**Hand-over note: feeding cell for a machine-tool builder**

The customer builds small grinding and marking machines and wants a machine-tending cell to ship with them, 30 a year. It takes loose steel parts in bulk, separates them and hands them one at a time to the machine behind it. Today an operator does this by hand.

**Work**
- Two part types loaded at once without mixing, 300 N of each; refilled from the front while the cell runs, over an edge no higher than 1,200 mm.
- Parts 5 to 40 mm across the grip, up to 500 g, dry or lightly oiled. Rated payload at the grip: 2 kg.
- One part every 4 s.
- A new part type must not need feeding hardware made for it.

**The machine behind**
- It takes parts from above, upright, turned to any angle, on our centreline, 380 mm beyond our rear face and 900 mm above the floor.
- Its loading opening is 850 mm wide, from 650 to 1,600 mm above the floor.
- Guard and stop circuits are linked both ways, in two channels. A held part must not drop when the power fails.

**Site**
- At most 2,200 mm long, 1,400 wide and 2,500 high, not counting the reach into the machine; at most 1,000 kg.
- 400 V three-phase, 3,000 W; air at 6 bar.
- Machine hall, 10 to 40 °C.
- Setters watch from the front and the operator's left. Service access is on the right.

We are a special-machine builder with a sheet-metal and welding shop. At this number there will be no stamping dies or injection moulds.

## Design

## What the brief fixes

A part every 4 s, without part-specific hardware, means finding parts by camera. Parts are picked and handed over upright, so the arm needs three translations and one rotation. Two types mean two separate lanes.

| Choice | Option | At the brief's limits | Result |
|---|---|---|---|
| Separating | Vibratory bowl | Its track is made for one part | Out |
| | Picking from the heap | Parts lie tilted; the arm must also tilt | Out |
| | Belt hopper, shaken tray, backlight, camera | New part: new image and shake pattern | Chosen |
| Arm | Gantry | 916 mm of travel; a fixed rail would stay 380 mm inside the machine | Out |
| | Six-axis | Two tilting axes without work | Out |
| | SCARA | Folds back into the cell | Chosen |
| Arm's place | Under the roof | Shakes the cabin's frame, which also holds the camera | Out |
| | Column at the rear opening | Reaches trays and machine | Chosen |
| Shaker | Electromagnet | Stroke changes with the load | Out |
| | Crank | Stroke fixed at 3 mm | Chosen |

## Reach sets the plan

The shoulder stands 125 mm inside the rear face, so the hand-over is 125 + 380 = 505 mm away. The farthest corner of a lit field (222 x 236 mm) is √(411² + 358²) = 545 mm away. Links of 300 and 250 mm give 550 mm.

The grip travels from 1,000 down to 800 mm above the floor. This covers the tray surface at 890 and the hand-over at 900. The rear opening is 770 mm wide, from 700 to 1,545 mm. The air tubes over the arm reach 1,530 mm.

## Getting parts off the heap

Each hopper is 320 mm wide, with its rim at 1,090 mm. It sticks out 435 mm at the front, so the operator fills it outside the guard. A 270 mm belt moves at 95 mm/s on a flat steel bed and drops parts on a 292 x 1,100 mm tray.

One crank shifts the tray's carriage lengthwise. A second tosses the tray about a pivot at its front. At 15 Hz a 1.5 mm throw gives (2π × 15)² × 0.0015 = 13.3 m/s². The lever raises this by at least 849/325 over the lit field, to 3.5 g, so parts leave the surface and can turn over. Each crank runs between two bearings, and its motor gives only torque through a coupling.

The tray plate is acetal. It may grow 1,090 × 0.00011 × 20 K = 2.4 mm from 20 to 40 °C, so it is located at the rear and slides on sleeves in slots with 3.25 mm each way. Its 3 mm window spreads the light.

## Forces go to the floor, not to the cabin

Arm, feeders and hoppers stand on one welded table, bolted to two floor beams. The arm's column is a 140 x 140 x 6 tube, braced by the table top. Bulkheads and gussets stiffen the table against the shaking. The cabin above the floor beams then carries panels, door, lamps, camera, console, cabinet and air set; its posts are of 3 mm steel.

## Four arm axes and their drives

Shoulder and elbow share one module: a 400 W frameless motor and a hollow size 25 strain-wave reducer, 80:1 and 50:1. Cables run through the middle. A hollow ball-screw spline shaft gives lift and roll on one axis, without a separate slide. Inertias and moving masses (with the rotors), friction and the tray rod's 550 N are estimates, still to be tested. Needs above the rating last only while accelerating; the mean load over 4 s is to be worked out.

| Axis | Needs | Rated / peak |
|---|---|---|
| Shoulder, 420°/s | 4 kg m² × 25 rad/s² = 100 N m | 63 / 137 N m |
| Elbow, 670°/s | 0.8 × 60 = 48 N m | 39 / 80 N m |
| Lift, 1,100 mm/s | 3.5 kg × 9.8 + 15 kg × 20 = 334 N | 200 / 600 N |
| Roll, 2,000°/s | 0.003 × 700 = 2.1 N m | 3.5 / 10 N m |
| Hopper belt | 300 N × 0.4 × 0.021 m = 2.5 N m | 4 / 8 N m |
| Tray crank | 550 N × 0.0015 m = 0.8 N m | 1.27 / 3.8 N m |

Full shoulder speed pulls a 2 kg part with 2 × 7.33² × 0.55 = 59 N, or 62 N with its weight. Nitrile pads at 140 N a jaw hold 2 × 140 × 0.5 = 140 N. With the elbow at full speed as well, 2 kg would pull with 2 × (0.3 × 7.33² + 0.25 × 19²) = 213 N, so above 500 g the controller halves both speeds: 213 / 4 = 53 N, or 57 N with the weight. At the table's accelerations, 29 m/s² sideways and 20 upward, it is √(53² + 58² + 60²) = 99 N. A 500 g part pulls with 53 N at full speed, or 57 N with these. The arm's foot takes the shoulder's peak on two dowels 180 mm apart: 137 / 0.18 = 760 N each.

## Pieces for thirty cells a year

| Family | Material | Process and what it asks |
|---|---|---|
| Cage, table | S235 | Sawn tube, laser-cut and folded sheet, welded; coated afterwards |
| Walls, cabinet | DC01 | Laser-cut, folded; corner reliefs |
| Panes | Polycarbonate | Routed; 8.5 mm holes over M6 screws for heat growth |
| Hoppers | 304, 2 mm | Laser-cut, folded, passivated |
| Feeder side plates, brackets, rods, rollers | 6061-T6 | Laser-cut, milled, turned |
| Tray plates | Acetal | Laser-cut; slots and window rebate routed |
| Crankshafts, countershaft | C45 | Turned; seats ground |
| Arm base, links | A356 | Sand cast; 1.2° draft outside, walls of about 5 to 7 mm |
| Arm hood | PA12 | Nylon powder printing; no mould |
| Stop buffers | NBR | Pressed in a small mould |

Motors, reducers, the screw spline, gripper, camera, controller, gearmotors and switchgear are bought.

## Cables through turning joints

The harness twists over about 480 mm at the shoulder and 440 mm at the elbow: 152/0.48 = 317° and 147.5/0.44 = 335° a metre. The cable is rated for 360. Above the hood, two spiral air tubes follow the lift.

Stop button, door interlock and the machine's guard and stop act in two channels on one safety relay. Two link relays, one reading only our door and one only our stop button, pass these on to the machine. The arm brakes under control; after 0.5 s the power drops and a spring brake holds the lift's motor. The air valve stays where it is.

## Building it and getting back in

The cage is welded and coated first. Feeders and hoppers are built on the bench and set on the table, which slides in from the front. Then come arm, cabinet, console, camera, walls and roof.

The controller comes out through the service door on the right. The camera slides off its bracket from inside. Each tray's toss motor draws out through a 90 mm hole in the side plate.

## Check against the brief

| Target | Verdict |
|---|---|
| Two types, 300 N each | Separate lanes: met. 300 N: to be tested, as the open part of each hopper holds only about 7 litres and the belt torque rests on assumed friction; 30.6 kg / 7 = 4.4 kg a litre, and lighter heaps need higher sides |
| Filling edge 1,200 mm | Met: 1,090. The console's shelf hangs about 180 mm above the right-hand hopper; filling under it is to be tested |
| Grip 5 to 40 mm | Met for one type: 4 to 44. Missed for some pairs: one finger setting spans 20 mm. The gripper needs over 40 − 5 = 35 mm of stroke; with its weight the arm's sums must be redone, and the open jaws' room beside the smallest parts, 35 / 2 = 17.5 mm a side, is to be tested on the tray and in the machine |
| Parts to 500 g, payload 2 kg | Grip met for 500 g: 140 N against 57. Met for 2 kg with both speeds halved: 99 N, where full speed would pull with 213. Friction and arm dynamics to be tested |
| 4 s a part | To be tested. Shoulder, lift and jaws take about 1.2 s at full speed, before the elbow's folding, acceleration and imaging |
| No part-specific feeding hardware | Met; fingers are reset in slots |
| Hand-over 380 mm out, 900 high, any angle | Met for parts that come to rest upright on the tray: 425 mm, 800 to 1,000, ±360° |
| Machine's opening | Met: 770 mm, 700 to 1,545 |
| Two-channel circuits, linked | Met in the layout, both ways. The machine hears of our door and our stop button from the two link relays, in two channels each; the main relay also drops at the machine's own stop, and through it the two would lock each other out. Reach past the hoppers: missed, as their covers are 745 mm long and 850 are needed (ISO 13857); they must grow by 105 mm, with sides raised within the 1,200 mm to keep the 7 litres. Risk assessment to be finished |
| Part held without power | Met while air pressure lasts. Missed with a stopped compressor: the jaws need a closing spring of at least 2 × 20 = 40 N each: 2 × 9.8 / (2 × 0.5) = 20 N only just hold 2 kg, and the friction is assumed |
| Length, width, height | Met: 1,955 x 1,231 x 2,205 mm over socket, door handle and roof screws |
| 1,000 kg | The drawn pieces add up to about 845, without cables and tubes; to be weighed |
| 400 V, 3,000 W | Not shown: 1,550 + 960 + 480 = 2,990 W of ratings leave 10 W for the supplies' losses. The 24 V supply has some spare, but its loads and all losses are to be added up; above 3,000 W the feeder drives must be limited |
| 6 bar air | Met: filter, regulator and lockable valve are fitted |
| 10 to 40 °C | Growth met: tray plate 2.4 of 3.25 mm; door pane against its steel frame 1,770 × 0.000055 × 20 K = 1.9 of 2.5 mm. Electronics to be tested, once the closed cabinet's heat is worked out |
| Oiled parts | To be tested: the hoppers' 40° ledges are steep enough for dry steel, as tan 40° = 0.84 exceeds its friction of up to 0.8; if oiled parts cling, the ledges must be steeper |
| View and access | Left view and door on the right: met. From the front the arm shows, but straight over the hoppers, their covers hide the middle of the lit fields from eyes below about 2,070 mm; the buyer must say whether a camera picture will do. The left tray's toss motor comes out to the left, past the lower pane: to be agreed, or the motor turned round |

I accept some thin margins. The lit field ends 5 mm inside the reach, the air tubes pass 15 mm below the rear opening's top edge, and the elbow's cables twist to 93 % of their rating. The tubes' swing and the cables' life are to be tested before release. The tray's free end is expected to whip 2.6 mm at 15 Hz, so the side plates are 4 mm lower there. Shoulder, elbow and roll have no brakes and can be pushed when the power is off; turning the roll then also moves the lift, by 20 mm a turn. A loaded hand weighs 34 N and can sink that way, so the roll's motor needs a spring brake too.

## Next steps

The model that follows still has the short hopper covers, the roll without a brake, and the gripper of 20 mm stroke without a spring; all four points hold up its release.

1. Close off the hoppers and finish the risk assessment.
2. Choose the new gripper, with its closing spring.
3. Choose a braked motor for the roll, and lay the cables round its greater length.
4. Ask the buyer which parts never rest upright: the cell can't hand these over, and they could overturn the choice of arm.

design.py (build123d, millimetres) builds the pieces and their assembly, and ends with product, the parts list, where each made piece names the folder of its shop programs. Its other words: bodies: what moves as one, the first standing still; joins: how the copies of a body hold; joints: a tree, each at 0 in the pose drawn; loops: pins that close a linkage; couples: gears, screws, belts and cables; cables: drawn only; order: each copy with the way it comes from, and how far; show: about six seconds of the product at work; carries: the load of its use; yearly: how many are made in a year; spec: the ratings, loads, sizes and flows of such a product; drives: what moves each axis; tools: tool points with their payload. Part 1 of 6:

FILE: design.py
"""Bulk-part feeding cell: two belt hoppers, two backlit shaker trays, a camera and a four-axis SCARA arm in a sheet-steel cabin."""

import math
from itertools import groupby, pairwise, product as grid

from build123d import *


# ---------------------------------------------------------------- sizes: cabin (x from the rear wall, y from the middle)
LENGTH, HALF, HEIGHT = 1500, 550, 2200
SOLE, FLOOR, EAVES, ROOF = 30, 130, 2096, 2196
CLEAR = {3: 3.4, 4: 4.5, 5: 5.5, 6: 6.6, 8: 9, 10: 11}  # clearance holes
CLINCH = {4: 5.4, 5: 6.4}  # holes for self-clinching nuts
RIVET, RIVET_L, RIVET_THREAD = {5: 7, 6: 9}, {5: 12, 6: 14}, 5  # flush rivet nuts: hole, length, and depth at which the thread begins
STUD_L, STUD_FLANGE, STUD_FOOT, LUG_T, LUG_L, LUG_D, LOCK_WASHER_T = 16, 14, 2, 0.8, 18, 5.5, 0.6  # flanged M5 weld studs and the earth wires' ring lugs
SLEEVE_D, BUSH_D, BUSH_L, WASHER_T = 12, 16, 20, 1.6  # spacers in screwed-through tubes, weld-in bushes and the panes' washers
LOCK_WASHERS = {4: (4.3, 7, 0.5), 5: (5.3, 9, 0.6)}  # ribbed, no wider than a button head; bore, outside, thickness
DIAMOND_LAND = 1  # width of a diamond pin's two lands
BEARINGS = {6805: (25, 28.8, 37, 7), 6001: (12, 17.1, 28, 8), 6002: (15, 20.4, 32, 9), 6900: (10, 13.8, 22, 6)}  # bore, inner ring, outside, width; all sealed, clearance C3
SHAFT_FIT, SEAT_FIT, LEAD_IN = 0.005, -0.01, 0.5  # bearings sit on k5 shafts and in M7 bores, and are fitted into warmed housings
JOURNAL_6805, SEAT_6805 = BEARINGS[6805][0] + SHAFT_FIT, BEARINGS[6805][2] + SEAT_FIT
KEYS = {10: (3, 1.8, 1.4), 14: (5, 3, 2.3)}  # DIN 6885 by shaft: width, depth in the shaft, depth in the hub
FLAT = 0.5  # depth of the flats and grooves under set screws
PITCH = {3: 0.5, 4: 0.7, 5: 0.8, 6: 1, 8: 1.25, 10: 1.5, 20: 2.5}
SILL_W, BEAM_H, BASE_WALL, PAN_T = 60, 80, 4, 3
INNER = HALF - SILL_W
BEAM_Z = FLOOR - PAN_T - BEAM_H / 2
FLOOR_BEAMS_X = (470, 1030)
FOOT_X, FOOT_Y, FOOT_PLATE, FOOT_PLATE_T, FOOT_ACCESS_D = 170, 380, 170, 12, 100
FOOT_PLATE_Z = BEAM_Z - 30
POST, POST_T, WIDE_POST, REAR_POST_X, REAR_DEPTH = 50, 3, 100, 150, 45
POST_X, POST_Y = LENGTH - POST / 2, HALF - POST / 2
OPENING_Y, OPENING_Z = 385, (700, 1545)  # the arm reaches out through here
DOOR_POST_X, MULLION_Y, CABINET_RAIL_Z = 750, 110, 745
LEDGE_Z, BAND_Z = 1196, 1295
SEAM_Y, SHEET_T, ROOF_PANE_T, PANE_T = -50, 2, 4, 6
PANE_HOLE = 8.5  # the polycarbonate grows with heat, and slides under its washers; the screws have a locking patch, and are only finger-tight
FRAME_W, FRAME_D, FRAME_T, GLAZING_T = 50, 40, 2.5, 3
BAND_OUT = GLAZING_T + FRAME_D
SIDE_WINDOW_X, FRONT_WINDOW_Y = (45, LENGTH + BAND_OUT), (-HALF - GLAZING_T, MULLION_Y)
SIGHT_Z = (1390, 2000)
DOOR_X, DOOR_Z = (100, 750), (135, EAVES)
HINGE_D, HINGE_L, HINGE_REACH = 16, 40, 11
DOOR_AXIS, DOOR_HINGES_Z = (DOOR_X[0] - HINGE_REACH, HALF + HINGE_REACH), (450, 1780)
HANDLE_Z, INTERLOCK_Z = (1040, 1160), (1330, 1410)
INTERLOCK_X, INTERLOCK_W, ACTUATOR_T = DOOR_POST_X - WIDE_POST / 2, 25, 10
ACTUATOR_STUDS = [(INTERLOCK_X - 14, z) for z in (INTERLOCK_Z[0] - 22, INTERLOCK_Z[1] + 22)]
LAMP_X, LAMP_D, LAMP_L, LAMP_SEAT, LAMP_SCREWS_Y, CARRIER_X = 203, 50, 800, 2148, (-300, 300), 120
CAMERA_X, CAMERA_Z, CAMERA_T = 425, 2112, 5  # camera, its bracket and its beam
CAMERA_BEAM_X, CAMERA_BEAM_Z, ROOF_BEAM_Y = CAMERA_X + 70, ROOF - 2 - POST / 2, (SEAM_Y - 28, SEAM_Y + 12)
DOCKING_HOLES, DRAIN_HOLES = [(36, 890 + 250 * k) for k in range(4)], list(grid((300, LENGTH / 2, LENGTH - 300), (-455, 455)))
HOST_SOCKET_AT, HOST_SOCKET_D = (100, 520), 24

ROOF_SCREWS = [(x, POST_Y) for x in (60, LENGTH / 2, LENGTH - 60)] + [(x, SEAM_Y + 30) for x in (POST / 2, POST_X)]
ROOF_PANE_SCREWS = [(x, -POST_Y) for x in (60, LENGTH / 2, LENGTH - 60)] + [(x, SEAM_Y - 30) for x in (POST / 2, POST_X)]
CAMERA_BRACKET_SCREWS = list(grid((-20, 20), (CAMERA_BEAM_Z - 12, CAMERA_BEAM_Z + 12)))
CAMERA_SCREWS = [(CAMERA_X, y) for y in (-22, 22)]
REAR_SHEET_SCREWS = list(grid((SEAM_Y + 30, OPENING_Y - 25), (OPENING_Z[1] + 22, EAVES + 20)))
REAR_PANE_SCREWS = list(grid((25 - OPENING_Y, SEAM_Y - 30), (OPENING_Z[1] + 22, EAVES + 20)))
REAR_PANEL_SCREWS = [(26, z) for z in (200, 630)]
LOWER_PANE_SCREWS = list(grid((128, POST_X), (190, 720, 1240)))
SIDE_PANE_SCREWS = list(grid((430, 880, 1340), (SIGHT_Z[0] - 22, SIGHT_Z[1] + 22)))
SIDE_WINDOW_POST_SCREWS = [(122, z) for z in (1400, 1990)]
SIDE_WINDOW_END_SCREWS = [(POST_X, z) for z in (1400, 1990)]
FRONT_PANE_SCREWS = list(grid((-476, 34), (SIGHT_Z[0] - 16, SIGHT_Z[1] + 10)))
FRONT_STILES_Y, STILE_SCREWS_Z = (FRONT_WINDOW_Y[0] + FRAME_W / 2, FRONT_WINDOW_Y[1] - FRAME_W / 2), (BAND_Z + 150, EAVES - 150)
DOOR_PANE_SCREWS = list(grid((DOOR_X[0] + 75, DOOR_X[1] - 75), (230, 1115, 2000)))
SIDE_WALL_SCREWS = list(grid((DOOR_POST_X + 25, POST_X), (190, 1115, 2040)))
FRONT_PANEL_SCREWS = list(grid((-POST_Y, POST_Y), (190, CABINET_RAIL_Z, 1165)))
CABINET_RAIL_SCREWS = [(y, CABINET_RAIL_Z) for y in (-420, 420)]

# ---------------------------------------------------------------- sizes: console and cabinet
CONSOLE_X, CONSOLE_Y, CONSOLE_Z = 1675, (MULLION_Y, 595), (1310, EAVES)
CONSOLE_SCREWS = list(grid((MULLION_Y + 25, POST_Y), (1500, 1900)))
CONSOLE_PORT, PORT_D = (300, 1410), 40
PANEL_Y, PANEL_Z, PANEL_T = (125, 575), (1400, 1838), 5
PANEL_SCREWS = list(grid((PANEL_Y[0] + 10, PANEL_Y[1] - 10), (PANEL_Z[0] + 10, PANEL_Z[1] - 10)))
SCREEN_AT, SCREEN, SCREEN_CASE, SCREEN_TABS = (350, 1688), (410, 232), (434, 258), (330, 284)  # an 18.5 in open-frame panel: window, case and mounting tabs
SCREEN_SCREWS = list(grid((SCREEN_AT[0] - 150, SCREEN_AT[0] + 150), (SCREEN_AT[1] - 136, SCREEN_AT[1] + 136)))
BUTTONS, STOP_BUTTON, BUTTON_HOLE = [(166 + 58 * k, 1465) for k in range(4)], (515, 1468), 22.3
SHELF_Y, SHELF_W, SHELF_PIVOT, SHELF_SLOPE, SHELF_L, SHELF_ARM_T = 352, 424, (1697, 1378), 33, 178, 3
SHELF_ARM_Z, SHELF_PINS, SHELF_HANDLE_SCREWS = (1330, 1392), (0, 45), [(dy, 16) for dy in (-60, 60)]
SHELF_FEET = [(SHELF_Y + side * (SHELF_W / 2 + 16), z) for side in (-1, 1) for z in (1345, 1378)]
CABINET_X, CABINET_HALF, CABINET_Z, CABINET_T, DOOR_DEPTH = (LENGTH + SHEET_T, 1645), 380, (30, 790), 1.5, 18
CABINET_SCREWS = list(grid((-320, 320), (BEAM_Z, CABINET_RAIL_Z)))
CABINET_AXIS, CABINET_HINGES_Z = (CABINET_X[1] + 1, CABINET_HALF + HINGE_REACH), (150, 670)
# The cabinet's inside, lock, main switch and inlet
MOUNT_X, MOUNT_T = CABINET_X[0] + CABINET_T + 8, 2.5
RAILS_Z, RAIL_SCREWS_Y, CABLE_SLOT_Z, CABLE_SLOT = (180, 370, 620), (-295, 295), 490, (240, 44, 12)
LOCK_AT, MAIN_SWITCH_AT, INLET_AT = (-340, 410), (1580, 700), (1580, 260)
LOCK_FLATS, SWITCH_KEY = 20.1, (3.2, 13)  # the lock's double-D hole; width and reach of the key notch, IEC 60947-5-1
SEAL_GAP, SEAL_T, SEAL_W, FRAME_RIM, CORNER_GAP = 2, 3, 8, 22, 0.1
DOOR_RIM, DOOR_FACE, DOOR_LUGS_Y = CABINET_X[1] + SEAL_GAP, CABINET_X[1] + SEAL_GAP + DOOR_DEPTH, (-300, 300)

# ---------------------------------------------------------------- sizes: table
TABLE_X, TABLE_HALF, TABLE_Z, TABLE_T, TABLE_SKIRT = (150, 1405), 440, 685, 5, 100
BED_X, BED_HALF, BED_Z, WALL_Y = (50, 1450), 280, 140, 140
BED_SCREWS = list(grid(FLOOR_BEAMS_X, (-260, 260)))
COLUMN, COLUMN_T, ARM_X, ARM_Z, ARM_PLATE_T = 140, 6, 125, 790, 20
COLUMN_GAP = 1  # at each side of the table top's notch, which butts against the column and is fillet-welded round it
CONTROLLER_X, CONTROLLER_Y, CONTROLLER_H = (250, 630), (-170, 145), 180
CONTROLLER_SCREWS = [(x, CONTROLLER_Y[1] + 12) for x in (290, 590)]
VENT_X, VENT_Y, VENT_Z, VENT_HOLE, VENT_PITCH = (115, 695), -245, (BED_Z + 2, 355), 28, (50.5, 52)
VENT_SCREWS = list(grid((VENT_X[0] - 14, VENT_X[1] + 14), (180, 315)))
AIR_SET_SCREWS, AIR_SET_Y, AIR_PORT, WALL_PORT = [(x, 480) for x in (900, 1060)], HALF + SHEET_T, (840, 560), (780, 560)
PLUG_PORTS, TABLE_PORT_D = [(x, 470) for x in (345, 740)], 70
# Bulkheads and gussets keep the table's modes far above the shakers' 15 Hz
RIBS_X, RIB_T, GUSSET_Z, BULKHEAD_PORT, BULKHEAD_PORT_Z = (550, 885, 1280), 3, 400, (224, 120, 12), 525
BED_WINDOWS_X, BED_WINDOW_HALF, BED_HOLES = ((670, 860), (910, 1255)), 110, [(745, y) for y in (-260, 260)]
LANE_Y = 240  # a hopper and a feeder stand on each side

# ---------------------------------------------------------------- sizes: hopper (y from its own middle)
HOPPER_X, HOPPER_HALF, HOPPER_Z, HOPPER_T, LIP = (770, 1935), 160, (955, 1090), 2, 18
HOPPER_IN = HOPPER_HALF - HOPPER_T
END_LIP = 35
ROLLERS_X, ROLLER_Z, ROLLER_D, BELT_W, BELT_T = (805, 1890), 1008, 40, 270, 2
BLOCK_T, BLOCK_SEAT, BLOCK_HOLES = 12, 9, list(grid((55, 105), (-19, 19)))
BLOCK_IN = HOPPER_IN - BLOCK_T
BLOCK_REACH, IDLER_REACH = 117, 146  # the idler's blocks reach to the window in the hopper's side
GEARMOTOR_HOLES, GEARBOX_T, HUB_PIN_Z = [(-15, dz) for dz in (-19, 19)], 45, 50
SHOULDER_D, SHOULDER_L, SHOULDER_THREAD_L, MOUNT_WASHER_T = 6, 50, 9.5, 3.5  # the gearmotor's shoulder screws, ISO 7379, and their rubber washers, drawn free
ROWS_Z = (ROLLER_Z - 19, ROLLER_Z + 19)
JACK_X, UPRIGHTS_X, UPRIGHT_W, UPRIGHT_T, UPRIGHT_D = 1708, (885, 1225), 94, 4, 40
UPRIGHT_HOLES, UPRIGHT_FOOT_Y = (-25, 25), HOPPER_HALF + 21
SLIDER_X, SLIDER_HALF, SLIDER_SCREWS_X = (ROLLERS_X[0] + 22, ROLLERS_X[1] - 22), 142, (995, 1392, 1590)
SKIRT_Y, SKIRT_KNEE, SKIRT_SLOPE, SKIRT_SCREWS = 126, 1039, 40, [(x, 1075) for x in (800, 1350, 1683, 1860)]
COVER_X, COVER_Z, COVER_SCREW_Z = (745, 1490), 1140, 1102
FLAP_Z, FLAP_T, FLAP_SCREWS, FLAP_SLOT = (1042, 1134), 1.5, [(y, 1118) for y in (-70, 70)], 20
FLAP_FINGERS, FLAP_SLIT, FLAP_SLIT_Z = 12, 1.5, 1100

# ---------------------------------------------------------------- sizes: feeder (y from its own middle); its drives
TRAY_X, TRAY_HALF, TRAY_Z, TRAY_T, RIM_T, RIM_H = (290, 1390), 146, 882, 8, 10, 50
CHEEK_T, CHEEK_Z = 10, (692, 876)
CHEEK_RELIEF = 4  # behind the flip bar the cheeks are lower, and leave the tray's free end room to whip
CHEEK_IN = TRAY_HALF - CHEEK_T
RIM_Y = TRAY_HALF - RIM_T / 2
PIVOT = (TRAY_X[1] - RIM_T / 2, 862)
FLIP_X, FLIP_BAR = 1060, (50, 20)
TRAY_SCREWS = list(grid((330, 560, 800, 1300), (-RIM_Y, RIM_Y)))
TRAY_END_SCREWS_Y = (-90, 90)
TRAY_REAR_SCREWS, PIVOT_BAR_SCREWS = (list(grid([x], TRAY_END_SCREWS_Y)) for x in (TRAY_X[0] + RIM_T / 2, PIVOT[0]))
FLIP_BAR_SCREWS = list(grid([FLIP_X], (-RIM_Y, RIM_Y)))
TRAY_SLEEVE_D, TRAY_WASHER_T, GROWTH_SLOT, FIXED_SLOT = 6.5, 1, (13, 7), (7.6, 6.6)  # the acetal plate floats on sleeves in slots of that length and width
THROW, ROD_L, ROD_T, ROD_SEAT = 1.5, 70, 10, -3.5
FORK_REACH, FORK_T, FORK_EAR, FORK_GAP, FORK_HOLES = 19, 9, 18, 10.4, (-16.5, 16.5)
# A crank, about z: its rod runs in one gap of the bracket between two bearings, its coupling in the other, and its motor sits on the end
AXLE_H, BRACKET_HALF, BRACKET_Z, BRACKET_SCREWS = 50, 30, (-20, 62), list(grid((-20, 20), (-12, 44)))
ROD_GAP, COUPLING_GAP, OUTER_BEARING_Z, INNER_BEARING_Z = (-6, 6), (17, 52), -15, 8
CRANK_D, CRANK_END, ECCENTRIC_HALF, CRANK_KEY_Z, COUPLING_D, COUPLING_Z = 14, 31, 5.5, (-5, 5), 30, (19, 45)
SERVO_SHAFTS, FEEDER_MOTOR_L, MOTOR_HOLE = {60: 30, 40: 25}, 95, 90  # catalogue shaft lengths by flange size
TIES_X, TIE_T, TIE_SCREWS = (740, FLIP_X + AXLE_H), 5, [(-22, z) for z in (725, 835)]
SHIFT_AXLE = (TIES_X[0] + FORK_REACH + ROD_L - THROW, TABLE_Z + AXLE_H)
FLIP_AXLE = (FLIP_X, TRAY_Z - FLIP_BAR[1] - FORK_REACH - ROD_L + THROW)
GUIDES_X, GUIDE_Y, GUIDE_Z, GUIDE_L, STAND_T = (550, 1335), 172, 725, 100, 5
STAND_HOLES, BUSHING_HOLES = (-25, 25), (-22, 22)
LIGHT_X, LIGHT_Z, LIGHT_BOARD, LIGHT_HOLES = CAMERA_X, 830, (240, 230), list(grid((-114, 114), (-109, 109)))
LIGHT_PLUG, GROMMET_HOLE, BOARD_T, BOARD_R, BOARD_HOLE = (106, -84), 18, 1.6, 3, 3.2
LIGHT_SCREWS = [(LIGHT_X + dx, LIGHT_Z - 16) for dx in (-95, 95)]
WINDOW, WINDOW_T, WINDOW_LEDGE = (246, 260), 3, 12  # the lit field lies wholly within the arm's reach
WINDOW_SCREWS = [(LIGHT_X + dx, y) for dx, y in (*grid((-80, 80), (-124, 124)), (-117, 0), (117, 0))]
SERVO_HOLES = list(grid((-24.75, 24.75), repeat=2))  # 60 mm servo flange, PCD 70

# ---------------------------------------------------------------- sizes: arm (x along each link); its inside
LINK_1, LINK_2, STROKE = 300, 250, 200
J1_RANGE, J2_RANGE, J1_RATIO, J2_RATIO = 152, 147.5, 80, 50
BASE_H, BASE_R, BASE_BACK, BASE_HALF, BASE_T, BASE_TOP, DRAFT = 270, 74, 135, 64, 7, 18, 1.2
FOOT_H, FOOT_FRONT, FOOT_HALF = 16, 88, 100
FOOT_DOWEL_FIT, FOOT_SLOT_L = 8.02, 10  # one dowel enters a hole, the other a slot that points at it
FOOT_SCREWS, FOOT_DOWELS = list(grid((-70, 70), (-84, 84))), [(0, y) for y in (-90, 90)]
PLATE_SCREWS, BOARD_HOLES, BOARD_Z = list(grid((-53, 53), (36, 246))), list(grid((-33, 33), (-35, 35))), 195
ARM_BOARD_SIZE, CELL_Y, SOCKETS, AIR_PORTS = (76, 80), -22, [(-18, 62, 24), (22, 62, 16)], [(y, 135) for y in (-22, 22)]
MOTOR_PILOT, REDUCER_D, REDUCER_PCD, OUTPUT_D, OUTPUT_PCD, STACK, RECESS = 84, 110, 99, 78, 64, 40, 2
CAP_PCD, ENCODER_PCD, CABLE_TUBE_D, CABLE_TUBE_T, CABLE_TUBE_Z = 76, 44, 19, 1, (-90, STACK + RECESS)
O_RING_ROOT, O_RING_Z, INNER_SEAL_Z, GENERATOR_SET_Z = 57.6, (9.5, 11.5), (31, 35), 17.5
STOP_R, STOP_D, STOP_BOSS, LINK_STOP_L = 61, 10, 10, 55
# A rubber buffer on two pins meets the link's stop pin one degree past the shoulder's range; the axes are mastered against it
BUFFER_R, BUFFER_H, BUFFER_PIN_R, BUFFER_PIN_ANGLE = (56, 73), 25, 64, 9
BUFFER_ANGLE = 180 - J1_RANGE - 1 - math.degrees(math.asin(STOP_D / 2 / STOP_R))
HARNESS_HOLE, HARNESS_Z, HARNESS_CLAMP, CLAMP_SCREW, CLAMP_FOOT = 26, -98, (160, 14, 22), (160, -3), 3.5
BASE_EARTH, LINK_EARTH, FIRST_EARTH = (0, 11), (-62, -8), (195, -26)
LINK_1_HALF, LINK_1_HEEL, LINK_1_END, LINK_1_H, LINK_1_TOP, LINK_WALL = 56, 68, 58, 56, 10, 6
BELLY_SCREWS, CAP_D, CAP_T, COUNTERBORE = list(grid((95, 235), (-45, 45))), 80, 4, 12
ELBOW_GAP, LINK_2_H, DECK_T, PAN_LIP_X = 12, 62, 12, 75
ELBOW_SEAT = STACK - ELBOW_GAP
HEEL_X, HEEL_R, NOSE_R, FLANK_R = -10, 73, 49, 900
PAN_SCREWS, HOOD_SCREWS = [(x, side * y) for x, y in ((87, 63), (222, 45)) for side in (-1, 1)], [(x, side * y) for x, y in ((112, 54), (186, 48)) for side in (-1, 1)]
HOOD_T, HOOD_SEAM_X, PAD_Z = 3, 96, 226
HOOD_PORTS = [(196, -13), (196, 13)]
HOOD_SOCKET, HOOD_BUTTON, HOOD_LAMP = (172, 0), (150, -14), (150, 14)
TOOTH, GROOVE_W, GROOVE_DEPTH, LEAD = 3, 2, 1.2, 20  # 3M belts, ball screw lead
QUILL_D, QUILL_Z, NUT_D, NUT_RING_D, NUT_FLANGE_D, NUT_PCD, NUT_FACE_PCD = 20, (-62, 338), 38, 56, 72, 64, 29.5
COLLAR_D, COLLAR_H, OVERTRAVEL = 34, 8, 3  # the quill meets a buffer this far past each end of its stroke
COLLARS_Z = (-14, QUILL_Z[1] - COLLAR_H)
BRIDGE_Z, BRIDGE_T, SPACERS = 90, 8, list(grid((132, 216), (-34, 34)))
ROLL_HOLES = [(-16.25, -16.25), (16.25, 16.25)]  # 40 mm servo flange, PCD 46
SLIDE_HOLES, CARTRIDGE_HOLES = [(0, y) for y in (-30, 30)], [(0, y) for y in (-19, 19)]
ROLL_PLATE_T, LIFT_MOTOR_L, BRAKE_SET_Z, BRAKE_HOLES = 4, 75, 25, [(0, y) for y in (-22, 22)]
CARTRIDGE_D, CARTRIDGE_FLANGE_Z, COUNTER_BEARINGS_Z, COUNTER_KEY_Z = 28, (LINK_2_H, LINK_2_H + 4), (37, 58), (7.5, 35.5)


def centres(belt, small, large):
    """Centre distance of two pulleys under a belt of that pitch length."""
    free = belt - TOOTH * (small + large) / 2
    return round((free + math.sqrt(free**2 - 2 * (TOOTH * (large - small) / math.pi) ** 2)) / 4, 1)


def tip_r(teeth):
    return round(teeth * TOOTH / math.pi / 2 - 0.38, 2)


LIFT_TEETH, FIRST_TEETH, SECOND_TEETH = (36, 48), (16, 60), (25, 80)
LIFT_BELT, FIRST_BELT, SECOND_BELT = 300, 249, 345
LIFT_X = LINK_2 - centres(LIFT_BELT, *LIFT_TEETH)
COUNTER_X = LINK_2 - centres(SECOND_BELT, *SECOND_TEETH)
ROLL_X = COUNTER_X - centres(FIRST_BELT, *FIRST_TEETH)
LIFT_BELT_Z, FIRST_BELT_Z, SECOND_BELT_Z, FACE_W, WIDE_FACE_W, COUNTER_D = 75, 37, 13, 9.6, 15.6, 10
COUNTER_HUB_Z, COUNTER_BORE = SECOND_BELT_Z + WIDE_FACE_W + 1, COUNTER_D - 0.02  # the keyed counter pulley is shrunk on the ground seat, so that the roll has no backlash
NUT_LIFT = 3.4  # from a pulley's teeth to its nut
SCREW_NUT_Z, SPLINE_NUT_Z = (LIFT_BELT_Z + FACE_W + NUT_LIFT, 124), (SECOND_BELT_Z + WIDE_FACE_W + NUT_LIFT, 70)
LIFT_BUFFERS_Z = (COLLARS_Z[0] + COLLAR_H, SECOND_BELT_Z - OVERTRAVEL), (SCREW_NUT_Z[1] + STROKE + OVERTRAVEL, COLLARS_Z[1])

# ---------------------------------------------------------------- modelling features
CUT = Mode.SUBTRACT
WAYS = {"X": Vector(1, 0, 0), "Y": Vector(0, 1, 0), "Z": Vector(0, 0, 1)}
UP, DOWN, FORE, AFT, FAR, NEAR = (0, 0, 1), (0, 0, -1), (1, 0, 0), (-1, 0, 0), (0, 1, 0), (0, -1, 0)


def prism(sketch, axis, start, end, mode=Mode.ADD):
    """Extrudes a sketch along an axis; its coordinates are (y, z) for X, (x, z) for Y and (x, y) for Z."""
    plane = {"X": Plane.YZ, "Y": Plane.XZ, "Z": Plane.XY}[axis]
    extrude(Pos(WAYS[axis] * min(start, end)) * (plane * sketch), abs(end - start), dir=WAYS[axis], mode=mode)


def rect(a, b, r=0):
    """A rectangle over the spans a and b."""
    with BuildSketch() as sketch, Locations((sum(a) / 2, sum(b) / 2)):
        size = abs(a[1] - a[0]), abs(b[1] - b[0])
        RectangleRounded(*size, r) if r else Rectangle(*size)
    return sketch.sketch


def about(middle, size):
    return middle - size / 2, middle + size / 2


def both(size):
    return -size, size


def discs(spots, d):
    with BuildSketch() as sketch, Locations(*spots):
        Circle(d / 2)
    return sketch.sketch


def outline(*corners):
    """A polygon; a third number on a corner is its radius."""
    with BuildSketch() as sketch:
        Polygon(*[c[:2] for c in corners], align=None)
        for x, y, r in (c for c in corners if len(c) == 3):
            fillet(sketch.vertices().sort_by_distance((x, y, 0))[0], r)
    return sketch.sketch


def folded(points, t):
    """Section of folded sheet with an inside radius of t. The points run along one face; the metal lies to their left."""
    line = [Vector(*p) for p in points]
    lefts = [Vector(a.Y - b.Y, b.X - a.X).normalized() for a, b in pairwise(line)]
    near, far = [line[0]], [line[0] + lefts[0] * t]
    radii = [2 * t if a.cross(b).Z > 0 else t for a, b in pairwise(lefts)]
    for p, (a, b) in zip(line[1:], pairwise(lefts)):
        near.append(p)
        far.append(p + (a + b) * (t / (1 + a.dot(b))))
    near, far = near + [line[-1]], far + [line[-1] + lefts[-1] * t]
    side = lambda run, rs: [(p.X, p.Y, r) if r else (p.X, p.Y) for p, r in zip(run, [0, *rs, 0])]
    return outline(*side(near, radii), *side(far, [3 * t - r for r in radii])[::-1])


def within(span, t):
    """The length of a flange between two corner reliefs."""
    return span[0] + 2 * t + 0.5, span[1] - 2 * t - 0.5


def slab(x, y, z, mode=Mode.ADD):
    prism(rect(x, y), "Z", *z, mode)


def rods(axis, spots, d, start, end):
    prism(discs(spots, d), axis, start, end)


def holes(axis, spots, d, start, end):
    prism(discs(spots, d), axis, start, end, CUT)


def blind_threads(axis, spots, d, mouth, depth):
    """Tapped holes, drilled three pitches deeper than the thread."""
    holes(axis, spots, d, mouth, mouth + depth)
    holes(axis, spots, d - PITCH[d], mouth, mouth + depth + math.copysign(3 * PITCH[d], depth))


def countersinks(seats, d, depth):
    """Clearance holes for ISO 10642 heads."""
    with Locations(*seats):
        CounterSinkHole(CLEAR[d] / 2, 1.12 * d, depth, 90)


def slots(axis, spots, length, width, start, end, angle=0):
    with BuildSketch() as sketch, Locations(*spots):
        SlotOverall(length, width, rotation=angle)
    prism(sketch.sketch, axis, start, end, CUT)


def keyway(bore, start, end):
    """A hub's keyway, on the +x side of a bore about z."""
    width, _, depth = KEYS[bore]
    slab((0, bore / 2 + depth), both(width / 2), (start, end), CUT)


def keyseat(shaft, start, end):
    """A shaft's round-ended keyseat, on its +x side."""
    width, depth, _ = KEYS[shaft]
    slots("X", [(0, (start + end) / 2)], end - start, width, shaft / 2 - depth, shaft, angle=90)


def shaft_flat(d, start, end, axis="X"):
    """A flat for a set screw, on the +x or +y side of a shaft about z."""
    slab(*((d / 2 - FLAT, d), both(d))[::1 if axis == "X" else -1], (start, end), CUT)


def slope(high, angle=DRAFT):
    return high * math.tan(math.radians(angle))


def box_tube(axis, middle, w, h, wall, start, end):
    with BuildSketch() as sketch, Locations(middle):
        RectangleRounded(w, h, 2 * wall)
        RectangleRounded(w - 2 * wall, h - 2 * wall, wall, mode=CUT)
    prism(sketch.sketch, axis, start, end)


def mitred_tube(length, w, h, wall):
    """A frame member along x, its outer edge on y = 0, both ends cut at 45 degrees."""
    box_tube("X", (w / 2, h / 2), w, h, wall, *both(length / 2))
    prism(outline((-length / 2 - 1, -1), (length / 2 + 1, -1), (length / 2 - w - 1, w + 1), (w + 1 - length / 2, w + 1)), "Z", -1, h + 1, Mode.INTERSECT)


def turned(*profile, mode=Mode.ADD):
    """Revolves (diameter, z) points about z."""
    revolve(Plane.XZ * outline(*[(d / 2, *rest) for d, *rest in profile]), Axis.Z, mode=mode)


def ring(bore, d, z0, z1, mode=Mode.ADD):
    turned((bore, z0), (d, z0), (d, z1), (bore, z1), mode=mode)


def hexagon(flats, z0, z1, mode=Mode.ADD):
    with BuildSketch() as sketch:
        RegularPolygon(flats / 2, 6, major_radius=False)
    prism(sketch.sketch, "Z", z0, z1, mode)


def polar(r, angle):
    return r * math.cos(math.radians(angle)), r * math.sin(math.radians(angle))


def circle_of(pcd, count, first=0):
    return [polar(pcd / 2, first + 360 * k / count) for k in range(count)]


def shifted(spots, da, db=0):
    return [(a + da, b + db) for a, b in spots]


def loop(wheels, t):
    """Section of a belt round two wheels, each (x, r)."""
    (xa, ra), (xb, rb) = wheels
    lean = math.degrees(math.acos((ra - rb) / (xb - xa)))
    with BuildSketch() as sketch:
        for grow, mode in ((t, Mode.ADD), (0, CUT)):
            on = lambda x, r, angle: Vector(x, 0) + Vector(*polar(r + grow, angle))
            with BuildLine():
                ThreePointArc(on(xa, ra, lean), on(xa, ra, 180), on(xa, ra, -lean))
                Line(on(xa, ra, -lean), on(xb, rb, -lean))
                ThreePointArc(on(xb, rb, -lean), on(xb, rb, 0), on(xb, rb, lean))
                Line(on(xb, rb, lean), on(xa, ra, lean))
            make_face(mode=mode)
    return sketch.sketch


# ---------------------------------------------------------------- standard parts
def make_screw(standard, d, length):
    key = {3: 2.5, 4: 3, 5: 4, 6: 5, 8: 6, 10: 8}[d]
    tip = [(0, -length), (d - 0.8, -length), (d, 0.4 - length)]
    with BuildPart() as screw:
        if standard == "ISO4762":
            head = {3: 5.5, 4: 7, 5: 8.5, 6: 10, 8: 13, 10: 16}[d]
            turned(*tip, (d, 0), (head, 0), (head, 0.9 * d), (0.9 * head, d), (0, d))
            hexagon(key, 0.45 * d, d, CUT)
        elif standard == "ISO7380":
            head, high = {3: 5.7, 4: 7.6, 5: 9.5, 6: 10.5}[d], 0.55 * d
            turned(*tip, (d, 0), (head, 0), (head, 0.15 * high), (0.82 * head, 0.62 * high), (0.5 * head, high), (0, high))
            hexagon(0.62 * d, 0.4 * high, high, CUT)
        elif standard == "ISO10642":
            turned(*tip, (d, -0.62 * d), (2.24 * d, 0), (0, 0))
            hexagon(0.62 * d, -0.4 * d, 0, CUT)
        elif standard == "ISO4017":
            turned(*tip, (d, 0), (0, 0))
            hexagon(10, 0, 4)
        else:
            turned(*tip, (d, 0), (0, 0))
            hexagon(d / 2, -0.39 * length, 0, CUT)
    return screw.part


def make_ring(bore, d, length):
    """Bearing rings, bushes, seals and spacers."""
    with BuildPart() as part:
        ring(bore, d, 0, length)
    return part.part


def make_bearing_ring(size, inner):
    bore, between, d, width = BEARINGS[size]
    return make_ring(bore, between, width) if inner else make_ring(between + 0.04, d, width)


def make_insert(d, length):
    with BuildPart() as insert:
        ring(d, d + 1, -length, 0)
    return insert.part


def make_key(shaft, start, end):
    width, depth, _ = KEYS[shaft]
    with BuildPart() as key:
        with BuildSketch() as plan, Locations((0, (start + end) / 2)):
            SlotOverall(end - start, width, rotation=90)
        prism(plan.sketch, "X", shaft / 2 - depth, shaft / 2 - depth + width)
    return key.part


def make_clinch_nut(d):
    with BuildPart() as nut:
        body = {4: 7.9, 5: 8.7}[d]
        turned((d, -0.9), (CLINCH[d], -0.9), (CLINCH[d], 0), (body, 0), (body, 2), (d, 2))
    return nut.part


def make_rivet_nut(d):  # the bulge that setting raises behind the wall is left out
    with BuildPart() as nut:
        turned((d, -RIVET_L[d]), (RIVET[d], -RIVET_L[d]), (RIVET[d], 0), (CLEAR[d], 0), (CLEAR[d], -RIVET_THREAD), (d, -RIVET_THREAD))
    return nut.part


def make_stud():
    """Its flange's top lies on z = 0."""
    with BuildPart() as stud:
        turned((0, -STUD_FOOT), (STUD_FLANGE, -STUD_FOOT), (STUD_FLANGE, 0), (5, 0), (5, STUD_L - 0.4), (4.2, STUD_L), (0, STUD_L))
    return stud.part


def make_earth_lug():
    with BuildPart() as lug:
        ring(5.3, 10, 0, LUG_T)
        slab((4, LUG_L), both(2), (0, LUG_T))
        rods("X", [(0, LUG_D / 2 + 0.1)], LUG_D, 8, LUG_L)
    return lug.part


def opening(wide, high, r):
    """A round hole, a slot or a window with round corners."""
    with BuildSketch() as sketch:
        Circle(r) if wide == high else SlotOverall(wide, high) if high == 2 * r else RectangleRounded(wide, high, r)
    return sketch.sketch


def make_grommet(t, wide, high=None, r=None):
    """Lines an opening in a wall that lies from z = -t to 0."""
    high = high or wide
    grown = lambda by: opening(wide + 2 * by, high + 2 * by, (r or high / 2) + by)
    with BuildPart() as grommet:
        prism(grown(0), "Z", -t, 0)
        for z in ((-t - 1.5, -t), (0, 1.5)):
            prism(grown(1.5), "Z", *z)
        prism(grown(-3), "Z", -t - 1.5, 1.5, CUT)
    return grommet.part


def make_pin(d, length, puller=None):
    """A dowel; puller is the thread in its upper end."""
    with BuildPart() as pin:
        turned((0, 0), (0.8 * d, 0), (d, 0.1 * d), (d, length - 0.1 * d), (0.8 * d, length), (0, length))
        if puller:
            holes("Z", [(0, 0)], puller, length - 2 * puller, length)
    return pin.part


def make_diamond_pin(d, length, shank):
    """Beyond its round shank it bears on two lands, at +x and -x, and leaves the distance along y to its round partner."""
    with BuildPart() as pin:
        add(make_pin(d, length))
        ring(d - 0.02, d, shank, length, CUT)
        land = DIAMOND_LAND / 2
        edge = math.sqrt((d / 2 - 0.01) ** 2 - land**2)
        for side in both(1):
            prism(outline((0, side * 0.4 * d), (edge, side * land), (d, side * land), (d, side * d), (-d, side * d), (-d, side * land), (-edge, side * land)), "Z", shank, length, CUT)
    return pin.part


def make_shoulder_screw():
    """ISO 7379 with an M5 thread; its shoulder seats on z = 0."""
    with BuildPart() as screw:
        d, tip, top = SHOULDER_D - 0.02, -SHOULDER_THREAD_L, SHOULDER_L + 4.5
        turned((0, tip), (4.2, tip), (5, tip + 0.4), (5, 0), (d, 0), (d, SHOULDER_L), (10, SHOULDER_L), (10, top - 0.5), (9, top), (0, top))
        hexagon(3, top - 2.5, top, CUT)
    return screw.part


def make_nut(d, flats, high):
    with BuildPart() as nut:
        hexagon(flats, 0, high)
        holes("Z", [(0, 0)], d, 0, high)
    return nut.part


def make_panel_part(thread, behind, *front):
    """A switch, socket or fitting: its threaded shank goes through the panel at z = 0, and its outside is the profile given."""
    with BuildPart() as part:
        turned((0, -behind), (thread, -behind), (thread, 0), *front)
    return part.part


def make_gland(thread, bore, head, high):
    with BuildPart() as gland:
        turned((bore, -9), (thread, -9), (thread, 0), (head, 0), (head, 0.7 * high), (0.7 * head, high), (bore, high))
    return gland.part


# ---------------------------------------------------------------- cabin: the welded cage
def make_sill():
    with BuildPart() as sill:
        box_tube("X", (0, (SOLE + FLOOR) / 2), SILL_W, FLOOR - SOLE, BASE_WALL, 0, LENGTH)
    return sill.part


def make_cross_beam(place):
    with BuildPart() as beam:
        box_tube("Y", (0, BEAM_Z), SILL_W, BEAM_H, BASE_WALL, *both(INNER))
        if place == "floor":
            holes("Z", [(0, y) for _, y in BED_SCREWS[:2]], BUSH_D, BEAM_Z, FLOOR)
        if place == "front":
            holes("X", [s for s in CABINET_SCREWS if s[1] == BEAM_Z], RIVET[6], 0, SILL_W)
    return beam.part


def make_rear_beam():
    return make_cross_beam("rear")


def make_floor_beam():
    return make_cross_beam("floor")


def make_front_beam():
    return make_cross_beam("front")


def make_foot_plate():
    with BuildPart() as plate:
        edge = SILL_W - FOOT_X
        prism(outline((edge, edge), (edge + FOOT_PLATE, edge), (edge + FOOT_PLATE, edge + FOOT_PLATE, 30), (edge, edge + FOOT_PLATE)), "Z", 0, FOOT_PLATE_T)
        prism(outline((edge - 1, edge - 1), (edge + 13, edge - 1), (edge - 1, edge + 13)), "Z", 0, FOOT_PLATE_T, CUT)  # clears the corner weld
        holes("Z", [(0, 0)], 20, 0, FOOT_PLATE_T)
    return plate.part


def make_foot():
    with BuildPart() as foot:
        turned((0, 0), (80, 0), (80, 8), (34, 22), (20, 22), (20, 100), (0, 100))
        hexagon(13, 100, 112)
    return foot.part


def make_floor_pan():
    with BuildPart() as pan:
        slab((0, LENGTH), both(INNER), (FLOOR - PAN_T, FLOOR))
        holes("Z", list(grid((FOOT_X, LENGTH - FOOT_X), both(FOOT_Y))), FOOT_ACCESS_D, 0, FLOOR)
        holes("Z", BED_SCREWS, CLEAR[10], 0, FLOOR)
        holes("Z", DRAIN_HOLES, 8.5, 0, FLOOR)
    return pan.part


def make_rear_post(side):
    with BuildPart() as post:
        run = [(REAR_DEPTH, -OPENING_Y), (0, -OPENING_Y), (0, -HALF), (REAR_POST_X, -HALF), (REAR_POST_X, REAR_DEPTH - HALF)]
        prism(folded(run, POST_T), "Z", FLOOR, EAVES)
        holes("Y", REAR_PANEL_SCREWS, RIVET[6], -OPENING_Y - POST_T, -OPENING_Y)
        holes("Y", DOCKING_HOLES, CLEAR[8], -HALF, POST_T - HALF)  # brackets tie the cell to the machine that it loads
        if side < 0:
            holes("Y", LOWER_PANE_SCREWS[:3] + SIDE_WINDOW_POST_SCREWS, RIVET[6], -HALF, POST_T - HALF)
        else:
            mirror(about=Plane.XZ, mode=Mode.REPLACE)
    return post.part


def make_near_rear_post():
    return make_rear_post(-1)


def make_far_rear_post():
    return make_rear_post(1)


def make_front_post(side):
    with BuildPart() as post:
        box_tube("Z", (POST_X, side * POST_Y), POST, POST, POST_T, FLOOR, EAVES)
        holes("X", FRONT_PANEL_SCREWS, RIVET[6], POST_X, LENGTH)
        if side < 0:
            holes("Y", LOWER_PANE_SCREWS + SIDE_WINDOW_END_SCREWS, RIVET[6], -HALF, -POST_Y)
            holes("X", list(grid(FRONT_STILES_Y, STILE_SCREWS_Z)), RIVET[6], POST_X, LENGTH)
        else:
            holes("Y", SIDE_WALL_SCREWS, RIVET[6], POST_Y, HALF)
            holes("X", CONSOLE_SCREWS, CLEAR[6], LENGTH - POST, POST_X)
            holes("X", CONSOLE_SCREWS, SLEEVE_D + 0.5, POST_X, LENGTH)
    return post.part


def make_near_front_post():
    return make_front_post(-1)


def make_far_front_post():
    return make_front_post(1)


def make_door_post():
    with BuildPart() as post:
        box_tube("Z", (DOOR_POST_X, POST_Y), WIDE_POST, POST, POST_T, FLOOR, EAVES)
        holes("Y", SIDE_WALL_SCREWS, RIVET[6], POST_Y, HALF)
        holes("X", [(POST_Y, z) for z in INTERLOCK_Z], RIVET[5], 0, DOOR_POST_X)
    return post.part


def make_mullion():
    with BuildPart() as mullion:
        box_tube("Z", (POST_X, MULLION_Y), POST, WIDE_POST, POST_T, BAND_Z + 45, EAVES)
        holes("X", list(grid(FRONT_STILES_Y, STILE_SCREWS_Z)), RIVET[6], POST_X, LENGTH)
        holes("X", CONSOLE_SCREWS, CLEAR[6], LENGTH - POST, POST_X)
        holes("X", CONSOLE_SCREWS, SLEEVE_D + 0.5, POST_X, LENGTH)
    return mullion.part


def make_cabinet_rail():  # it stiffens the front panel
    with BuildPart() as rail:
        box_tube("Y", (POST_X, CABINET_RAIL_Z), POST, POST, POST_T, *both(HALF - POST - 3))
        holes("X", CABINET_SCREWS + CABINET_RAIL_SCREWS, RIVET[6], POST_X, LENGTH)
    return rail.part


def make_front_rail():
    with BuildPart() as rail:
        back = LENGTH - 30
        run = [(LENGTH, LEDGE_Z - 45), (LENGTH, LEDGE_Z), (back, LEDGE_Z), (back, BAND_Z - 5), (LENGTH, BAND_Z - 5), (LENGTH, BAND_Z + 45)]
        prism(folded(run, POST_T), "Y", *both(HALF - POST))
    return rail.part


def make_lintel():
    with BuildPart() as lintel:
        z = OPENING_Z[1]
        prism(folded([(0, z + 45), (0, z), (REAR_DEPTH, z)], POST_T), "Y", *both(OPENING_Y))
        holes("X", REAR_SHEET_SCREWS + REAR_PANE_SCREWS, RIVET[6], 0, POST_T)
    return lintel.part


def make_roof_rail(place):
    with BuildPart() as rail:
        mitred_tube(LENGTH if place == "side" else 2 * HALF, POST, ROOF - EAVES, POST_T)
        screws = ROOF_SCREWS + ROOF_PANE_SCREWS
        along = {"side": [x - LENGTH / 2 for x, y in screws if y == POST_Y], "rear": [-y for x, y in screws if x == POST / 2], "front": [y for x, y in screws if x == POST_X]}
        holes("Z", [(x, POST / 2) for x in along[place]], RIVET[6], POST, ROOF - EAVES)
        if place == "rear":
            holes("Y", [(-y, z - EAVES) for y, z in REAR_SHEET_SCREWS + REAR_PANE_SCREWS if z > EAVES], RIVET[6], 0, POST_T)
    return rail.part


def make_roof_side_rail():
    return make_roof_rail("side")


def make_roof_rear_rail():
    return make_roof_rail("rear")


def make_roof_front_rail():
    return make_roof_rail("front")


def make_lamp_carrier():
    with BuildPart() as carrier:
        prism(folded([(80, ROOF - POST_T), (CARRIER_X, ROOF - POST_T), (CARRIER_X, LAMP_SEAT), (LAMP_X + 27, LAMP_SEAT)], POST_T), "Y", *both(HALF - POST))
        holes("Z", [(LAMP_X, y) for y in LAMP_SCREWS_Y], CLEAR[5], LAMP_SEAT, LAMP_SEAT + POST_T)
    return carrier.part


def make_roof_beam():  # it carries the roof's seam
    with BuildPart() as beam:
        box_tube("X", (sum(ROOF_BEAM_Y) / 2, ROOF - 10), ROOF_BEAM_Y[1] - ROOF_BEAM_Y[0], 20, SHEET_T, CARRIER_X + POST_T, LENGTH - CARRIER_X - POST_T)
    return beam.part


def make_camera_beam():  # the camera hangs on the welded cage, clear of the roof's sheet
    with BuildPart() as beam:
        box_tube("Y", (CAMERA_BEAM_X, CAMERA_BEAM_Z), POST, POST, POST_T, ROOF_BEAM_Y[1], HALF - POST)
        holes("X", CAMERA_BRACKET_SCREWS, RIVET[6], CAMERA_X, CAMERA_BEAM_X)
    return beam.part


def make_lamp():
    with BuildPart() as lamp:
        rods("Y", [(LAMP_X, LAMP_SEAT - LAMP_D / 2 - 3)], LAMP_D, *both(LAMP_L / 2))
        for y in LAMP_SCREWS_Y:
            slab(about(LAMP_X, 24), about(y, 20), (LAMP_SEAT - 12, LAMP_SEAT))
        holes("Z", [(LAMP_X, y) for y in LAMP_SCREWS_Y], 5, LAMP_SEAT - 10, LAMP_SEAT)
    return lamp.part


# ---------------------------------------------------------------- cabin: walls, windows and door
def make_panel(axis, a, b, through, screws, hole=CLEAR[6], r=3):
    """A flat wall or pane with its screw holes."""
    with BuildPart() as panel:
        prism(rect(a, b, r), axis, *through)
        holes(axis, screws, hole, *through)
    return panel.part


def make_roof_sheet():
    return make_panel("Z", (0, LENGTH), (SEAM_Y, HALF), (ROOF, ROOF + SHEET_T), ROOF_SCREWS)


def make_roof_pane():
    return make_panel("Z", (0, LENGTH), (-HALF, SEAM_Y - 1), (ROOF, HEIGHT), ROOF_PANE_SCREWS, PANE_HOLE)


def make_rear_sheet():
    return make_panel("X", (SEAM_Y, OPENING_Y + 15), (OPENING_Z[1] + 5, EAVES + 40), (-SHEET_T, 0), REAR_SHEET_SCREWS)


def make_rear_pane():
    return make_panel("X", (-OPENING_Y - 15, SEAM_Y - 1), (OPENING_Z[1] + 5, EAVES + 40), (-ROOF_PANE_T, 0), REAR_PANE_SCREWS, PANE_HOLE)


def make_lower_pane():
    return make_panel("Y", (110, LENGTH - 5), (FLOOR - 20, BAND_Z - 2), (-HALF - PANE_T, -HALF), LOWER_PANE_SCREWS, PANE_HOLE)


def make_side_wall():
    with BuildPart() as wall:
        add(make_panel("Y", (DOOR_X[1] + 5, LENGTH - 2), (FLOOR - 20, EAVES + 20), (HALF, HALF + SHEET_T), SIDE_WALL_SCREWS))
        holes("Y", AIR_SET_SCREWS, CLINCH[5], HALF, AIR_SET_Y)
        holes("Y", [AIR_PORT], PORT_D, HALF, AIR_SET_Y)
    return wall.part


def make_rear_panel():
    with BuildPart() as panel:
        z = (FLOOR + 2, OPENING_Z[0])
        prism(folded([(REAR_DEPTH, OPENING_Y), (0, OPENING_Y), (0, -OPENING_Y), (REAR_DEPTH, -OPENING_Y)], SHEET_T), "Z", *within(z, SHEET_T))
        prism(folded([(REAR_DEPTH, z[1]), (0, z[1]), (0, z[0]), (REAR_DEPTH, z[0])], SHEET_T), "Y", *within(both(OPENING_Y), SHEET_T))
        holes("Y", REAR_PANEL_SCREWS, CLEAR[6], *both(OPENING_Y))
        holes("X", [HOST_SOCKET_AT], HOST_SOCKET_D + 0.3, 0, SHEET_T)
    return panel.part


def cable_slot():
    return Pos(0, CABLE_SLOT_Z) * opening(*CABLE_SLOT)


def make_front_panel():
    with BuildPart() as panel:
        through = (LENGTH, LENGTH + SHEET_T)
        prism(rect(both(HALF - 4), (SOLE + 2, LEDGE_Z - 4), 3), "X", *through)
        for y in both(LANE_Y):
            prism(rect(about(y, 2 * HOPPER_HALF + 8), (HOPPER_Z[0] - 4, HOPPER_Z[1] + 4), 3), "X", *through, CUT)
        prism(cable_slot(), "X", *through, CUT)
        holes("X", FRONT_PANEL_SCREWS + CABINET_SCREWS + CABINET_RAIL_SCREWS, CLEAR[6], *through)
    return panel.part


def make_frame_member(span, drilled=()):
    with BuildPart() as member:
        mitred_tube(span[1] - span[0], FRAME_W, FRAME_D, FRAME_T)
        if drilled:
            spots = [(z - sum(span) / 2, FRAME_W / 2) for z in drilled]
            holes("Z", spots, SLEEVE_D + 0.5, 0, FRAME_T)
            holes("Z", spots, CLEAR[6], FRAME_D - FRAME_T, FRAME_D)
    return member.part


def make_side_window_rail():
    return make_frame_member(SIDE_WINDOW_X)


def make_side_window_stile():
    return make_frame_member((BAND_Z, EAVES))


def make_front_window_rail():
    return make_frame_member(FRONT_WINDOW_Y)

def make_front_window_stile():
    return make_frame_member((BAND_Z, EAVES), STILE_SCREWS_Z)


def make_door_rail():
    return make_frame_member(DOOR_X)


def make_door_stile():
    return make_frame_member(DOOR_Z)


def make_door_handle_stile():
    with BuildPart() as stile:
        add(make_door_stile())
        holes("Z", [(z - sum(DOOR_Z) / 2, FRAME_W / 2) for z in HANDLE_Z], RIVET[5], 0, FRAME_T)
    return stile.part


def make_side_glazing_plate():
    with BuildPart() as plate:
        through = (-HALF - GLAZING_T, -HALF)
        prism(rect((SIDE_WINDOW_X[0], LENGTH), (BAND_Z, EAVES)), "Y", *through)
        prism(rect((145, 1375), SIGHT_Z, 8), "Y", *through, CUT)
        holes("Y", SIDE_PANE_SCREWS, RIVET[6], *through)
        holes("Y", SIDE_WINDOW_POST_SCREWS + SIDE_WINDOW_END_SCREWS, CLEAR[6], *through)
    return plate.part


def make_pane_ledge():  # it backs the lower pane's top edge against a push
    with BuildPart() as ledge:
        slab((REAR_POST_X + 10, LENGTH - POST - 10), (-HALF, GLAZING_T - HALF), about(BAND_Z + 1, 30))
    return ledge.part


def make_front_glazing_plate():
    with BuildPart() as plate:
        through = (LENGTH, LENGTH + GLAZING_T)
        prism(rect(FRONT_WINDOW_Y, (BAND_Z, EAVES)), "X", *through)
        prism(rect((-455, 12), SIGHT_Z, 8), "X", *through, CUT)
        holes("X", FRONT_PANE_SCREWS, RIVET[6], *through)
        holes("X", list(grid(FRONT_STILES_Y, STILE_SCREWS_Z)), CLEAR[6], *through)
    return plate.part


def make_door_glazing_plate():
    with BuildPart() as plate:
        through = (HALF, HALF + GLAZING_T)
        prism(rect(DOOR_X, DOOR_Z), "Y", *through)
        prism(rect((DOOR_X[0] + 100, DOOR_X[1] - 100), (DOOR_Z[0] + 100, DOOR_Z[1] - 100), 8), "Y", *through, CUT)
        holes("Y", DOOR_PANE_SCREWS, RIVET[6], *through)
    return plate.part


def inside(span):
    return span[0] + FRAME_W + 2, span[1] - FRAME_W - 2


def make_side_pane():
    face = -HALF - GLAZING_T
    return make_panel("Y", (inside(SIDE_WINDOW_X)[0], 1400), inside((BAND_Z, EAVES)), (face - PANE_T, face), SIDE_PANE_SCREWS + SIDE_WINDOW_POST_SCREWS, PANE_HOLE)


def make_front_pane():
    face = LENGTH + GLAZING_T
    return make_panel("X", inside(FRONT_WINDOW_Y), inside((BAND_Z, EAVES)), (face, face + PANE_T), FRONT_PANE_SCREWS, PANE_HOLE)


def make_door_pane():
    face = HALF + GLAZING_T
    return make_panel("Y", inside(DOOR_X), inside(DOOR_Z), (face, face + PANE_T), DOOR_PANE_SCREWS, PANE_HOLE)


def make_hinge_half(upper):
    with BuildPart() as half:
        z = (0, HINGE_L) if upper else (-HINGE_L, 0)
        rods("Z", [(0, 0)], HINGE_D, *z)
        slab((1, 7) if upper else (-7, -1), (-HINGE_REACH, 0), z)
        holes("Z", [(0, 0)], 9.1, 0, 31) if upper else rods("Z", [(0, 0)], 9, 0, 30)
    return half.part


def make_door_handle():
    with BuildPart() as handle:
        low, high = HANDLE_Z
        prism(outline((0, low - 9), (45, low - 9, 18), (45, high + 9, 18), (0, high + 9), (0, high - 9), (32, high - 9, 8), (32, low + 9, 8), (0, low + 9)), "X", *both(10))
        holes("Y", [(0, z) for z in HANDLE_Z], CLEAR[5], 0, 45)
        holes("Y", [(0, z) for z in HANDLE_Z], 10, 10, 45)
    return handle.part


def make_interlock():
    with BuildPart() as switch:
        through = (INTERLOCK_X - INTERLOCK_W, INTERLOCK_X)
        prism(rect((POST_Y - 15, HALF - ACTUATOR_T), (INTERLOCK_Z[0] - 12, INTERLOCK_Z[1] + 12), 4), "X", *through)
        slots("X", [(POST_Y, z) for z in INTERLOCK_Z], 8.5, CLEAR[5], *through)  # it is set against the shut door
    return switch.part
